We want our own 2 mL microcentrifuge tube, the clear single-use kind with a lid, sold sterile to biology and clinical labs. Their complaint about the cheap ones is lids that pop during boiling, and caps that get lost or swapped. Plan on 50 million a year, at 1.5 cents each before packing and sterilising. We're a normal labware firm: clean-room moulding, extrusion, blow moulding, thermoforming, a toolroom, assembly and packing lines, and outside suppliers for rubber, metal parts and sterilising.

It has to fit what labs own. That means a body 10.8 mm across under a rim 13 mm across and 1.2 mm thick, with the rim's top 39 to 40.6 mm above the tip. Holes are 11.0 mm in rotors and up to 11.6 mm in racks. Rotor holes can be 13.5 mm apart sideways. The other way the shut head gets 22 mm, and nothing may stand more than 3 mm above the rim. It must take 22,000 g in a 45 degree rotor with 2 mL of watery sample.

People must see the sample, read every half millilitre within 3%, write on the tube, and draw the last drop with a pipette tip up to 7 mm across. It should open with one gloved thumb at 20 N or less and press shut at 50 N or less. It must stay tight when 2 mL of water is shut in cold and heated to 100 °C. It also sees a -86 °C freezer, ethanol and bleach wipes, and 20 minutes in a 121 °C autoclave, empty and open.

**Design reasoning**

**What boiling and spinning ask for**

Two load cases shape this tube. The first is boiling. Pressing a plug into the mouth squeezes the trapped air by about 1.3 times, heating from 4 °C multiplies that by 1.35, and steam adds 1 bar. That makes about 2.75 bar absolute, or 1.75 bar over the outside. On a 9.5 mm mouth, 0.175 N/mm² × 71 mm² is 12 N trying to lift the lid, just when the plastic is soft.

The second is the rotor. With 2 g of sample in a tube of about 1.2 g, 22,000 g gives 0.0032 × 22,000 × 9.81 = 691 N. At 45 degrees, 488 N of that runs along the tube.

**A lid that cannot get lost**

A screw cap would resist the 12 N easily. But with 3 mm above the rim and a 0.8 mm top, only 2.2 mm is left for an outside thread, about one turn. It also needs two hands, a gasket and a tether, and 1.5 cents leaves little for extra pieces and their assembly. I choose a push-in lid on a living hinge, moulded in one piece with the tube. Nothing is bought in and nothing is joined.

Friction alone would have to hold a plain plug against 12 N at 100 °C. I don't trust that, so the lid also gets a latch at the front; the rear has the hinge and the plug's friction.

Polypropylene suits all of this. It folds as a hinge, survives 121 °C, and tolerates ethanol and bleach. Polyethylene folds too but softens in the autoclave; polycarbonate is clearer but cracks as a hinge. I want a medical grade that stands irradiation.

**Wall against volume**

The outside is fixed at 10.8 mm, so every tenth of wall comes out of the sample room. The wall is 0.69 mm just below the seal and thickens to 0.87 mm at the foot, where the pressure is highest. On the outer side there, the liquid stands (27.4 + 4.35) × 0.707 = 22.4 mm deep along the pull, which gives 4.8 MPa. With a radius of 4.35 mm, the hoop stress is 4.8 × 4.35 / 0.87 = 24 MPa before the rotor's bore backs the wall, against a yield of about 30. A 0.6 mm wall would reach 37 MPa. Adding 0.2 mm all round would lift the 2.0 mL level by nearly 3 mm, into the plug.

The bottom is a bullet, an arc of R9.5 running into a tip of R2.8, so the last drop gathers at one point. It holds 0.24 mL up to 7.5 mm height. The tapered bore above adds 27.4 mm × 64 mm² = 1.75 mL, which puts the 2.0 mL line at 34.9 mm. The plug ends at 36.4 mm.

**The seal**

A face seal on the rim would depend on a thin lid staying pressed down. I seal radially instead, so the lid may lift a little. The hollow plug carries a 9.64 mm bead near its free end. It passes a 9.7 mm mouth, which lets the air out, and then enters a smooth band that measures 9.48 mm where the bead comes to rest. The 0.16 mm of squeeze is shared between plug and wall. Only the last 1.5 mm of travel is tight, which limits the trapped air. The band continues 0.8 mm above the bead, so a lid that rises by the latch's 0.1 mm of play still seals. A ridge round the lid stops on the flange.

**Latch and collar**

A thumb nose reaches 3.2 mm beyond the flange. Under it a quarter-round hook ends in a barb that reaches 0.3 mm under a straight catch on the flange. The hook's round end and a 22 degree ramp on the catch push the barb outward during closing. Lifting the nose bends the short 0.8 mm plate between plug and nose, and that swings the barb clear.

The barb's holding face is level, so that it locks without friction. A slope of 15 degrees would ease release, but polypropylene on itself has a friction angle of about 17 degrees, which leaves little margin. If heat or water used that up, the lid would pop and throw scalding sample. The catch's lower edge is sharp, since roundings on both catch and barb would leave only 0.3 − 0.15 − 0.08 = 0.07 mm of flat grip. With the barb's alone it is 0.22 mm.

The hook hangs 0.7 mm below the flange, so the flange cannot sit on the holder. A collar, 0.9 mm high and 12.6 mm across its flat foot, carries the tube instead and leaves the hook 0.2 mm clear. It is open only at the hook, by 4.2 mm.

**The hinge**

Two bands, 0.3 mm thick and 1.7 mm wide, span 3.6 mm between arm and lid. Shut, their ends lie 2.1 mm apart in height, so they bend to a radius of about 1.05 mm. The surface strain is at least 0.15 / 1.05 = 14%, and more in places because the rounded roots shorten the free length; a polypropylene hinge takes that with some permanent set. Bands of 0.5 mm would see at least 24%. Between them a 0.65 mm peg stands on a small bridge; when the lid folds, it lies in a 1 mm groove and keeps lid and tube in line.

**Moulding it open**

At 50 million a year, a 32-cavity tool at about 10 s a shot runs 4,340 hours. Sixteen cavities would need 8,680, practically the whole year. The tube is moulded with its lid flat beside the mouth, plug upward. The parting runs through the middle of the bands, so no parting line crosses the seal or runs down the wall. At the catch it steps down to the lower edge, which keeps that edge sharp.

A valved hot gate sits in a 0.05 mm dimple at the tip. Melt climbs the wall evenly and fills the lid through the hinge, with no sprue to scrap. The outside has 0.3 degrees of draft and the core at least 0.5.

Two features are undercut. The bead is 0.24 mm larger in diameter than the stem, about 2.5%, and strips off warm once the pin inside the plug has drawn. The barb needs a small slide. I core the hook from behind, leaving a 0.8 mm post and 0.7 mm cheeks, so it is no thick lump.

The graduations and a 20 mm high writing patch are tool texture 0.01 mm deep. At 1.6% shrinkage even the 0.69 mm wall pulls back 0.011 mm, so the texture should not drag.

After ejection the hinge is flexed while warm, the tube is inspected, and the lid is folded over and pressed shut. Then it goes into a blister and is irradiated.

**Check against the brief**

- **Fit:** met in the holes, but not to the letter. Body 10.8 mm, rim 13 × 1.2 mm with its top at 40.2 mm. For 0.9 mm under the rim the collar is 12.6 mm across, not 10.8 mm; the buyer must be asked, and that answer is still open. When a tube is pushed sideways in an 11.6 mm rack hole, the far edge of the hole lies 5.8 + 0.4 = 6.2 mm from the tube's axis. Separate lugs with rounded lower edges, reaching 6.1 mm, could slip off it, and the tube would drop and tilt onto its flange or hook. The collar's flat foot reaches 6.3 mm and stays on. Its thicker plastic may slow the shot or draw in the mouth, which clears the bead by only 0.06 mm, so both must be checked.
- **Head room:** met, but narrowly sideways. The lid is 13.2 mm wide, which leaves 0.3 mm between neighbours at 13.5 mm, or 0.1 mm once both tubes lean across their play in the holes, so the heads must stand square to the row. The shut head is about 19.7 mm long with the hinge loop, of 22 mm allowed, and the lid stands 1.8 mm above the rim, of 3 mm.
- **Graduations:** met by calculation. The worst line, 1.0 mL, is about 1.3% low, within the 3%. The lines carry no figures, so the user must know that the long ones are 1.0 and 2.0 mL, and that each is read at its upper edge.
- **Seeing, writing, pipetting:** met. The wall is clear apart from the texture, and the straight bore is 8.7 mm at its narrowest, for a 7 mm tip.
- **22,000 g:** the collar's face and the straight pull in the wall hold by calculation if the load spreads evenly; the wall's bending is not worked out. To be tested without a floor under the tube, since the brief promises none. On an 11.0 mm hole the collar offers about π × (6.3² − 5.5²) − 3.5 = 26 mm² of flat face, so 488 N means 19 MPa against a yield of about 30. The wall just below it, 20 mm² in section, then sees 24 MPa of straight pull. The collar bears about 5.9 − 5.1 = 0.8 mm outside the middle of that wall, which bends it and adds stress at the corner, so the test must also look for yielding there. The wall alone would see about 170 MPa; what flange and collar take off it must be worked out before release, and the neck stiffened if that is too little. Ten lugs and the arm's foot would offer only about 5 mm², which means 98 MPa, and would bed in. Tilted liquid also climbs to the plug, so the test must look for leaks.
- **Boiling at 100 °C:** not shown. The lid's rear can rise 3.6 − 2.1 = 1.5 mm before the folded bands pull straight. That is about 1.1 mm at the bead, and the seal allows 0.8 mm. Whether friction and the bands' stiffness prevent it must be worked out; if not, the bands must be shorter or the rear needs a catch. Also to be tested, with the latch and bands hot.
- **Thumb forces:** estimated at 34 N to close, within the limit. The 20 N to open is not yet met on paper: 13 N is the estimate for a barb sloped by 15 degrees, and the level one takes more. By how much is still to be worked out, and the model's opening curve doesn't have it; 7 N is all there is to spare. More friction would raise both forces. To be tested.
- **Captive lid:** met. It has no open detent, and the bands swing it part way back.
- **Freezer, autoclave, wipes, irradiation:** the material suits them; to be tested on finished tubes. The lid should not be worked while frozen.
- **1.5 cents:** not costed; resin, machine time, tool and handling must be added up before release. The single moulding, 1.2 g of resin, the 32 cavities and the sprueless gate all serve it.

**Before release**

No tube is sold until the collar and the level barb have passed the spin, boiling and thumb force tests.

design.py (build123d, millimetres) builds the pieces and their assembly, and ends with product, the parts list, where each made piece names the folder of its shop programs. Its other words: bodies: what moves as one, the first standing still; holds_by: the pair that keeps a setting, or hand, or load; stops: copies that meet at the end of a range; order: each copy with the way it comes from, and how far; show: about six seconds of the product at work; stands: false if it is held, hung or bolted down; tube: a soft hose that may be pinched shut; limbs: a latch, tab or flap that bends as part of its piece; yearly: how many are made in a year; spec: the ratings, loads, sizes and flows of such a product.

FILE: design.py
"""Microcentrifuge tube, 2.0 mL: one polypropylene moulding with a plug lid, a latch and a living hinge."""
import math

from build123d import *


# Body. It mates as "tube 2": 10.8 under a rim of 13 x 1.2, for the 11.0 hole of a rotor
BODY_D, WALL_DRAFT = 10.8, 0.3  # the polished outside shrinks off the cavity, and tapers less than the bore
RIM_Z, FLANGE_D, FLANGE_T = 40.2, 13, 1.2
EDGE_R, UNDER_R = 0.3, 0.15  # upper and lower edge of the flange; the catch's lower edge is sharp
DRAFT, ROOT_R = 1, 0.2  # sides of flange, collar, arm, lid and hook; inside corners at flange, ridge and plug
BOTTOM_H, BOTTOM_R, TIP_R = 7.5, 9.5, 2.8
NECK_Z, SEAM = 37, 0.02  # the wall is set in from the neck, and the bullet end from the wall, each at a fine seam
DIMPLE_D, DIMPLE_DEPTH = 1.2, 0.05  # keeps the gate's scar off the rotor's floor
COLLAR_D, COLLAR_H, COLLAR_GAP = 12.6, 0.9, 4.2  # across the flat foot, which stays on an 11.6 hole; the gap is for the hook

# Bore: lead-in, a mouth that lets the air past the bead, sealing band, and a step down to a wall that thickens toward the bottom
LEAD_D, LEAD_H, MOUTH_D, MOUTH_END, SEAL_D, SEAL_TOP, CORE_DRAFT = 10.7, 0.8, 9.7, 38.5, 9.5, 38, 0.5
SEAL_END, STEP_H, BORE_D, BOTTOM_WALL = 35.8, 0.5, 9.35, 0.85

# Graduations: height of the upper edge, which is read, and degrees round the wall, for 0.5, 1.0, 1.5 and 2.0 mL
MARKS = [(11.8, 50), (19.7, 125), (27.4, 50), (34.9, 125)]
MARK_H, MARK_LINES = 1, 25  # each is a matt band of fine engraved lines
PATCH_Z, PATCH_H, PATCH_SPAN = 13, 20, 120  # frosted writing patch on the far side
MATT_DEPTH = 0.01  # no more than the wall shrinks off the cavity, so that nothing drags

# Hinge: two flat bands between the arm and the lid, which fold into a half circle.
# A peg on the bridge between them then lies in a groove of arm and lid, and keeps the two in line
ARM_END, GUSSET_KNEE, HINGE_X, BAND_T, PEG_X, PEG_D = 8.6, 6.3, 10.4, 0.3, 10, 0.65
ARM_W, GUSSET_T = 5, 1
BAND_W, BAND_GAP, BAND_ROOT_R = 1.7, 1.2, 0.3
PEG_H, BRIDGE_L, GROOVE_X, GROOVE_W, GROOVE_DEPTH = 1.8, 0.7, 7.6, 1, 0.7
SHUT = 180

# Lid, sized as it lies when shut
LID_L, LID_X, LID_H, LID_R = 17, 0.7, 1.8, 0.45
NOSE_X, RAMP_X, PLATE_T, DISH_D, DISH_DEPTH = -9.7, 6.6, 0.8, 7.6, 0.2
LID_W, RIDGE_T, HEEL_X, NOSE_W, NOSE_R, SHOULDER_R = 13.2, 0.7, 7.2, 6.2, 2, 0.8

# Plug: its bead is larger than the sealing band by the squeeze, and seals before the lid stops
PLUG_END = 36.4
PLUG_D, PLUG_WALL, PLUG_LIP, PLUG_ROOT_R = 9.4, 0.65, 0.35, 0.5
SQUEEZE, BEAD_LEAD, BEAD_LAND, BEAD_BACK = 0.14, 0.4, 0.4, 0.5

# Latch: the barb of a quarter-round hook snaps under a catch on the flange. A thumb bends the nose up, which swings it clear
HOOK_X, HOOK_R, HOOK_FACE, HOOK_EDGE_R = -7.35, 1.9, -6.75, 0.25
HOOK_W, POST_X, POCKET_W = 3.4, -7.55, 2
BARB_GRIP, BARB_PLAY, BARB_ROOT_R, LIP_R = 0.3, 0.1, 0.12, 0.08  # the holding face is level, and its root stays clear of the catch's edge
CATCH_X, CATCH_W, CATCH_LAND, CATCH_RAMP = -6.6, 3.8, 0.3, 22

FLANGE_Z = RIM_Z - FLANGE_T
COLLAR_Z = FLANGE_Z - COLLAR_H
TOP_Z = RIM_Z + LID_H
CEILING_Z = TOP_Z - PLATE_T
PARTING_Z = FLANGE_Z + BAND_T / 2  # the middle of the bands; draft runs both ways from here, except at the catch, where the parting steps down to FLANGE_Z
LID_PARTING_Z = 2 * RIM_Z - PARTING_Z
LATCH_Z = FLANGE_Z - BARB_PLAY
BARB_X = CATCH_X + BARB_GRIP
HINGE = Axis((HINGE_X, 0, RIM_Z), (0, -1, 0))


def slant(length, angle):
    """How far a face that leans by an angle moves aside over a length."""
    return length * math.tan(math.radians(angle))


def neck_r(z):
    """Outside radius of the neck at a height."""
    return BODY_D / 2 - slant(COLLAR_Z - z, WALL_DRAFT)


def wall_r(z):
    """Outside radius of the wall at a height."""
    return neck_r(z) - SEAM


def bullet(inset):
    """Start, meeting point and end of the bottom's two tangent arcs, on a face that lies inset under the outside."""
    tip, end = Vector(0, math.sqrt(TIP_R**2 - (DIMPLE_D / 2) ** 2)), Vector(wall_r(BOTTOM_H) - SEAM, BOTTOM_H)
    centres = Edge.make_circle(BOTTOM_R, Plane(end)).find_intersection_points(Edge.make_circle(BOTTOM_R - TIP_R, Plane(tip)))
    centre = max(centres, key=lambda p: p.Y)
    return (0, tip.Y - TIP_R + inset), tip + (tip - centre).normalized() * (TIP_R - inset), end + (centre - end).normalized() * inset


def opened(x, z):
    """Where a point of the shut lid lies when the lid is open."""
    return [2 * HINGE_X - x, 0, 2 * RIM_Z - z]


def make_bore():
    """The room inside the tube."""
    low, blend, end = bullet(BOTTOM_WALL)
    with BuildPart() as bore:
        with BuildSketch(Plane.XZ):
            with BuildLine():
                RadiusArc(low, blend, BOTTOM_WALL - TIP_R)
                RadiusArc(blend, end, BOTTOM_WALL - BOTTOM_R)
                Polyline(end, (BORE_D / 2, SEAL_END - STEP_H),
                         (SEAL_D / 2 - slant(SEAL_TOP - SEAL_END, CORE_DRAFT), SEAL_END), (SEAL_D / 2, SEAL_TOP),
                         (MOUTH_D / 2, MOUTH_END), (MOUTH_D / 2 + slant(RIM_Z - LEAD_H - MOUTH_END, DRAFT), RIM_Z - LEAD_H),
                         (LEAD_D / 2, RIM_Z), (0, RIM_Z), low)
            make_face()
        revolve(axis=Axis.Z)
    return bore.part


def make_collar():
    """The collar under the flange, open at the hook. Its middle vanishes in the neck and the bore."""
    with BuildPart() as collar:
        with Locations((0, 0, FLANGE_Z - COLLAR_H / 2)):
            Cone(COLLAR_D / 2, COLLAR_D / 2 + slant(COLLAR_H, DRAFT), COLLAR_H)
        with BuildSketch(Plane.XY.offset(FLANGE_Z)):
            Rectangle(COLLAR_D, COLLAR_GAP, align=(Align.MAX, Align.CENTER))
        extrude(amount=-FLANGE_T, taper=-DRAFT, mode=Mode.SUBTRACT)
    return collar.part


def make_arm():
    """The hinge arm, on two gussets that rise to the bands."""
    with BuildPart() as arm:
        for end in (RIM_Z, COLLAR_Z):
            with BuildSketch(Plane.XY.offset(PARTING_Z)):
                Rectangle(ARM_END, ARM_W, align=(Align.MIN, Align.CENTER))
            extrude(amount=end - PARTING_Z, taper=DRAFT)
        with BuildSketch(Plane.XZ):
            Polygon((GUSSET_KNEE, COLLAR_Z), (ARM_END, COLLAR_Z), (ARM_END, FLANGE_Z), align=None)
        extrude(amount=ARM_W, both=True, mode=Mode.SUBTRACT)
        with BuildSketch(Plane.XY.offset(FLANGE_Z)):
            Rectangle(2 * HINGE_X, ARM_W - 2 * GUSSET_T)
        extrude(amount=-FLANGE_T, taper=-DRAFT, mode=Mode.SUBTRACT)
    return arm.part


def make_catch():
    """The straight ledge at the front of the flange that the barb snaps under."""
    with BuildPart() as catch:
        with BuildSketch(Plane.XY.offset(FLANGE_Z)):
            with Locations((CATCH_X, 0)):
                Rectangle(-CATCH_X, CATCH_W, align=(Align.MIN, Align.CENTER))
        extrude(amount=FLANGE_T, taper=DRAFT)
    return catch.part


def make_matt():
    """What the graduations and the writing patch take out of the wall."""
    flanks = 2 * MARK_LINES
    areas = [([(top - MARK_H * i / flanks, MATT_DEPTH if i % 2 else MATT_DEPTH / 10) for i in range(flanks + 1)], -90, span) for top, span in MARKS]
    areas.append(([(PATCH_Z + PATCH_H, MATT_DEPTH), (PATCH_Z, MATT_DEPTH)], 90, PATCH_SPAN))
    with BuildPart() as matt:
        for floor, middle, span in areas:
            with BuildSketch(Plane.XZ.rotated((0, 0, middle - span / 2))):
                Polygon(*[(wall_r(z) - depth, z) for z, depth in floor], (FLANGE_D / 2, floor[-1][0]), (FLANGE_D / 2, floor[0][0]), align=None)
            revolve(axis=Axis.Z, revolution_arc=span)
    return matt.part


def make_body():
    _, blend, end = bullet(0)
    collar, catch, arm, bore, matt = make_collar(), make_catch(), make_arm(), make_bore(), make_matt()
    root, under, over = (neck_r(FLANGE_Z), FLANGE_Z), (FLANGE_D / 2, FLANGE_Z), (FLANGE_D / 2 - slant(FLANGE_T, DRAFT), RIM_Z)
    with BuildPart() as body:
        # Bottom with its dimple, wall, neck and flange
        with BuildSketch(Plane.XZ) as outline:
            with BuildLine():
                RadiusArc((DIMPLE_D / 2, 0), blend, -TIP_R)
                RadiusArc(blend, end, -BOTTOM_R)
                Polyline(end, (wall_r(BOTTOM_H), BOTTOM_H), (wall_r(NECK_Z), NECK_Z), (neck_r(NECK_Z), NECK_Z),
                         root, under, over, (0, RIM_Z), (0, DIMPLE_DEPTH), (DIMPLE_D / 2 - DIMPLE_DEPTH, DIMPLE_DEPTH), (DIMPLE_D / 2, 0))
            make_face()
            for corner, radius in ((root, ROOT_R), (under, UNDER_R), (over, EDGE_R)):
                fillet(outline.vertices().sort_by_distance(corner)[0], radius)
        revolve(axis=Axis.Z)
        # Collar, on which the tube hangs in its holder
        add(collar)
        # Catch, with a ramp that leads the barb out
        add(catch)
        with BuildSketch(Plane.XZ):
            Polygon((CATCH_X, FLANGE_Z + CATCH_LAND), (CATCH_X + slant(FLANGE_T - CATCH_LAND, CATCH_RAMP), RIM_Z), (CATCH_X, RIM_Z), align=None)
        extrude(amount=FLANGE_D / 2, both=True, mode=Mode.SUBTRACT)
        add(arm)
        add(bore, mode=Mode.SUBTRACT)
        add(matt, mode=Mode.SUBTRACT)
    return body.part


def make_hollow():
    """The room inside the lid's ridge, and a pocket in the nose. The thin plate between plug and nose is the latch's spring."""
    with BuildPart() as hollow:
        with BuildSketch(Plane.XY.offset(RIM_Z)):
            with Locations((LID_X, 0)):
                SlotOverall(LID_L - 2 * RIDGE_T, LID_W - 2 * RIDGE_T)
            with Locations((BARB_X, 0)):
                Rectangle(HEEL_X - BARB_X, LID_W, align=(Align.MIN, Align.CENTER), mode=Mode.INTERSECT)
            with Locations((POST_X, 0)):
                Rectangle(POST_X - NOSE_X - RIDGE_T, POCKET_W, align=(Align.MAX, Align.CENTER))
        extrude(amount=CEILING_Z - RIM_Z, taper=DRAFT)
        fillet(hollow.edges().group_by(Axis.Z)[-1], ROOT_R)
    return hollow.part


def make_hook():
    back, foot = HOOK_X - HOOK_R, RIM_Z - HOOK_R
    lip, root = (BARB_X, LATCH_Z), (HOOK_FACE, LATCH_Z)
    with BuildPart() as hook:
        # The barb's round end is its lead-in, and its holding face is level
        with BuildSketch(Plane.XZ) as profile:
            with BuildLine():
                RadiusArc((back, RIM_Z), (HOOK_X, foot), -HOOK_R)
                Line((HOOK_X, foot), (HOOK_FACE, foot))
                TangentArc((HOOK_FACE, foot), lip, tangent=(1, 0))
                Polyline(lip, root, (HOOK_FACE, RIM_Z), (back, RIM_Z))
            make_face()
            fillet(profile.vertices().sort_by_distance(root)[0], BARB_ROOT_R)
        extrude(amount=HOOK_W / 2, both=True)
        draft(hook.faces().filter_by(Plane.XZ), Plane.XY.offset(RIM_Z), -DRAFT)
        fillet(hook.edges().filter_by(lambda e: e.center().Z < lip[1] - LIP_R / 4 and abs(e.center().Y) > POCKET_W / 2), HOOK_EDGE_R)
        fillet(hook.edges().filter_by(Axis.Y).sort_by_distance((lip[0], 0, lip[1]))[0], LIP_R)
        # Cored from behind, which leaves a post between two cheeks
        with BuildSketch(Plane.XY.offset(RIM_Z)):
            with Locations((POST_X, 0)):
                Rectangle(HOOK_R, POCKET_W, align=(Align.MAX, Align.CENTER))
        extrude(amount=-HOOK_R, taper=-DRAFT, mode=Mode.SUBTRACT)
    return hook.part


def make_lid():
    """The lid as it lies when shut."""
    hollow, hook = make_hollow(), make_hook()
    with BuildSketch(Plane.XY.offset(LID_PARTING_Z)) as plan:
        with Locations((LID_X, 0)):
            SlotOverall(LID_L, LID_W)
        with Locations((NOSE_X, 0)):
            RectangleRounded(-NOSE_X, NOSE_W, NOSE_R, align=(Align.MIN, Align.CENTER))
            Rectangle(ARM_END - NOSE_X, 2 * LID_W, align=(Align.MIN, Align.CENTER), mode=Mode.INTERSECT)
        corners = plan.vertices().group_by(Axis.X)
        fillet(corners[2] + corners[-1], SHOULDER_R)
    with BuildPart() as lid:
        # Oval plate with its nose, and under it the ridge that stops on the flange
        for end, angle in ((TOP_Z, DRAFT), (RIM_Z, -DRAFT)):
            with BuildPart() as half:
                extrude(plan.sketch, amount=end - LID_PARTING_Z)
                draft(half.faces().filter_by(Plane.XY, reverse=True), Plane.XY.offset(LID_PARTING_Z), angle)
        fillet(lid.edges().group_by(Axis.Z)[-1], LID_R)
        fillet(lid.edges().group_by(Axis.Z)[0], EDGE_R)
        add(hollow, mode=Mode.SUBTRACT)
        # Ramp down to the bands
        with BuildSketch(Plane.XZ):
            Polygon((RAMP_X, TOP_Z), (ARM_END, RIM_Z + FLANGE_T), (ARM_END, TOP_Z), align=None)
        extrude(amount=LID_W / 2, both=True, mode=Mode.SUBTRACT)
        # Shallow dish in the top
        with BuildSketch(Plane.XZ):
            with BuildLine():
                TangentArc((0, TOP_Z - DISH_DEPTH), (DISH_D / 2, TOP_Z), tangent=(1, 0))
                Polyline((DISH_D / 2, TOP_Z), (0, TOP_Z), (0, TOP_Z - DISH_DEPTH))
            make_face()
        revolve(axis=Axis.Z, mode=Mode.SUBTRACT)
        # Hollow plug; its bead is ramped both ways, to enter the mouth and to strip from the tool
        stem, bead, crest = PLUG_D / 2, (SEAL_D + SQUEEZE) / 2, PLUG_END + BEAD_LEAD
        inside, outside = stem - PLUG_WALL, stem + slant(CEILING_Z - crest, CORE_DRAFT)
        lip = inside + slant(CEILING_Z - PLUG_END, CORE_DRAFT)
        with BuildSketch(Plane.XZ):
            Polygon((inside, CEILING_Z), (lip, PLUG_END), (lip + PLUG_LIP, PLUG_END),
                    (bead, crest), (bead, crest + BEAD_LAND), (stem, crest + BEAD_LAND + BEAD_BACK), (outside, CEILING_Z), align=None)
        revolve(axis=Axis.Z)
        for root, radius in ((inside, ROOT_R), (outside, PLUG_ROOT_R)):
            fillet(lid.edges().filter_by(GeomType.CIRCLE).filter_by(lambda e: math.isclose(e.radius, root)), radius)
        add(hook)
    return lid.part


def make_tube():
    body, lid = make_body(), make_lid()
    with BuildPart() as tube:
        add(body)
        add(lid.rotate(HINGE, -SHUT))
        # Hinge bands, rounded into the arm and the lid
        with Locations(*[(HINGE_X, side * (BAND_GAP + BAND_W) / 2, PARTING_Z) for side in (1, -1)]):
            Box(2 * (HINGE_X - ARM_END + BAND_T), BAND_W, BAND_T)
        fillet(tube.edges(Select.NEW).filter_by(Axis.Y).group_by(Axis.Z)[-1], BAND_ROOT_R)
        # Groove, bridge and peg
        with BuildSketch(Plane.XY.offset(RIM_Z - GROOVE_DEPTH)):
            with Locations((HINGE_X, 0)):
                Rectangle(2 * (HINGE_X - GROOVE_X), GROOVE_W)
        extrude(amount=FLANGE_T, taper=-DRAFT, mode=Mode.SUBTRACT)
        with Locations((PEG_X, 0, PARTING_Z)):
            Box(BRIDGE_L, BAND_GAP, BAND_T)
        with Locations((PEG_X, 0, FLANGE_Z + BAND_T + PEG_H / 2)):
            Cone(PEG_D / 2, PEG_D / 2 - slant(PEG_H, DRAFT), PEG_H)
    return tube.part


if __name__ == "__main__":
    assembly = Compound(children=[
        Location() * make_tube(),  # Tube-1
    ])

CLEAR = 60  # the lid's angle when it is swung back for a pipette
FILLED_N = 0.03  # weight of the tube with 2 mL of water
product = {
    "name": "Microcentrifuge tube 2.0 mL with latching lid",
    "yearly": 50_000_000,
    "pieces": {"Tube": {"folder": "tube", "material": "PP medical", "finish": "clear"}},
    "bodies": {"tube": ["Tube-1"]},
    "limbs": [{"name": "lid", "of": "Tube-1", "box": [[HINGE_X, -LID_W, PLUG_END], [2 * HINGE_X + LID_L, LID_W, TOP_Z + LID_W]],
               "at": list(HINGE.position), "axis": list(HINGE.direction), "range": [0, SHUT], "holds_by": ["lid", "Tube-1"]}],
    "stops": [{"joint": "lid", "at": SHUT, "between": ["lid", "Tube-1"]}],
    "order": [{"put": ["Tube-1"]}],
    "stands": False,  # it hangs in a rack or rotor
    "show": [{"move": {"lid": angle}, "seconds": seconds} for angle, seconds in ((SHUT, 1), (SHUT, 1.5), (CLEAR, 1), (SHUT, 1), (SHUT, 1.5))],
    "spec": {
        "mates": [["Tube-1", "tube 2"]],
        "wetted": ["Tube-1"], "meets": ["water", "ethanol", "bleach", "autoclave"],
        "range_c": [-86, 121],  # 100 in use, 121 only in the autoclave with the lid open; the lid is not worked frozen
        "rcf": 22000,  # in a 45 degree rotor, whose bore backs the wall's outer side; the collar takes the pull where no floor fits the bottom
        "bar": 1.8,  # air and steam over 2.0 mL of water, shut cold and boiled
        "grams": 1.2,
        "acts": [
            # Thumb under the nose: the barb lets go, the bead drags out of the band, and the hinge lifts the lid.
            # The 13 N is worked for a barb sloped by 15 degrees; the level one takes more
            {"act": "snap cap open", "joint": "lid", "from": SHUT, "to": CLEAR, "grip": "lid", "at": opened(NOSE_X + EDGE_R, RIM_Z),
             "hold": "Tube-1", "by": [["lid", "Tube-1"]], "source": "worked",
             "curve": [[SHUT, 0], [179.5, 9], [178.5, 13], [175, 12], [170, 5], [166, -0.1], [CLEAR, 0.1]]},
            # Thumb on the middle: the bead enters, the barb rides over the catch and clicks, and the ridge stops
            {"act": "snap cap close", "joint": "lid", "from": CLEAR, "to": SHUT, "grip": "lid", "at": opened(0, TOP_Z - DISH_DEPTH),
             "hold": "Tube-1", "by": [["lid", "Tube-1"]], "source": "worked",
             "curve": [[CLEAR, 0.2], [166, 0.4], [170, 9], [175, 24], [178, 34], [179.5, 24], [SHUT, 30]]},
            {"act": "tube into hole", "mate": "rotor", "from": COLLAR_Z, "to": 0, "grip": "Tube-1", "at": [0, -FLANGE_D / 2, FLANGE_Z],
             "hold": "rotor", "by": ["weight"], "source": "worked", "curve": [[COLLAR_Z, -FILLED_N], [0, -FILLED_N]]},
            {"act": "tube from hole", "mate": "rotor", "from": 0, "to": COLLAR_Z, "grip": "Tube-1", "at": [0, -FLANGE_D / 2, FLANGE_Z],
             "hold": "rotor", "by": ["weight"], "source": "worked", "curve": [[0, FILLED_N], [COLLAR_Z, FILLED_N]]},
        ],
    },
}
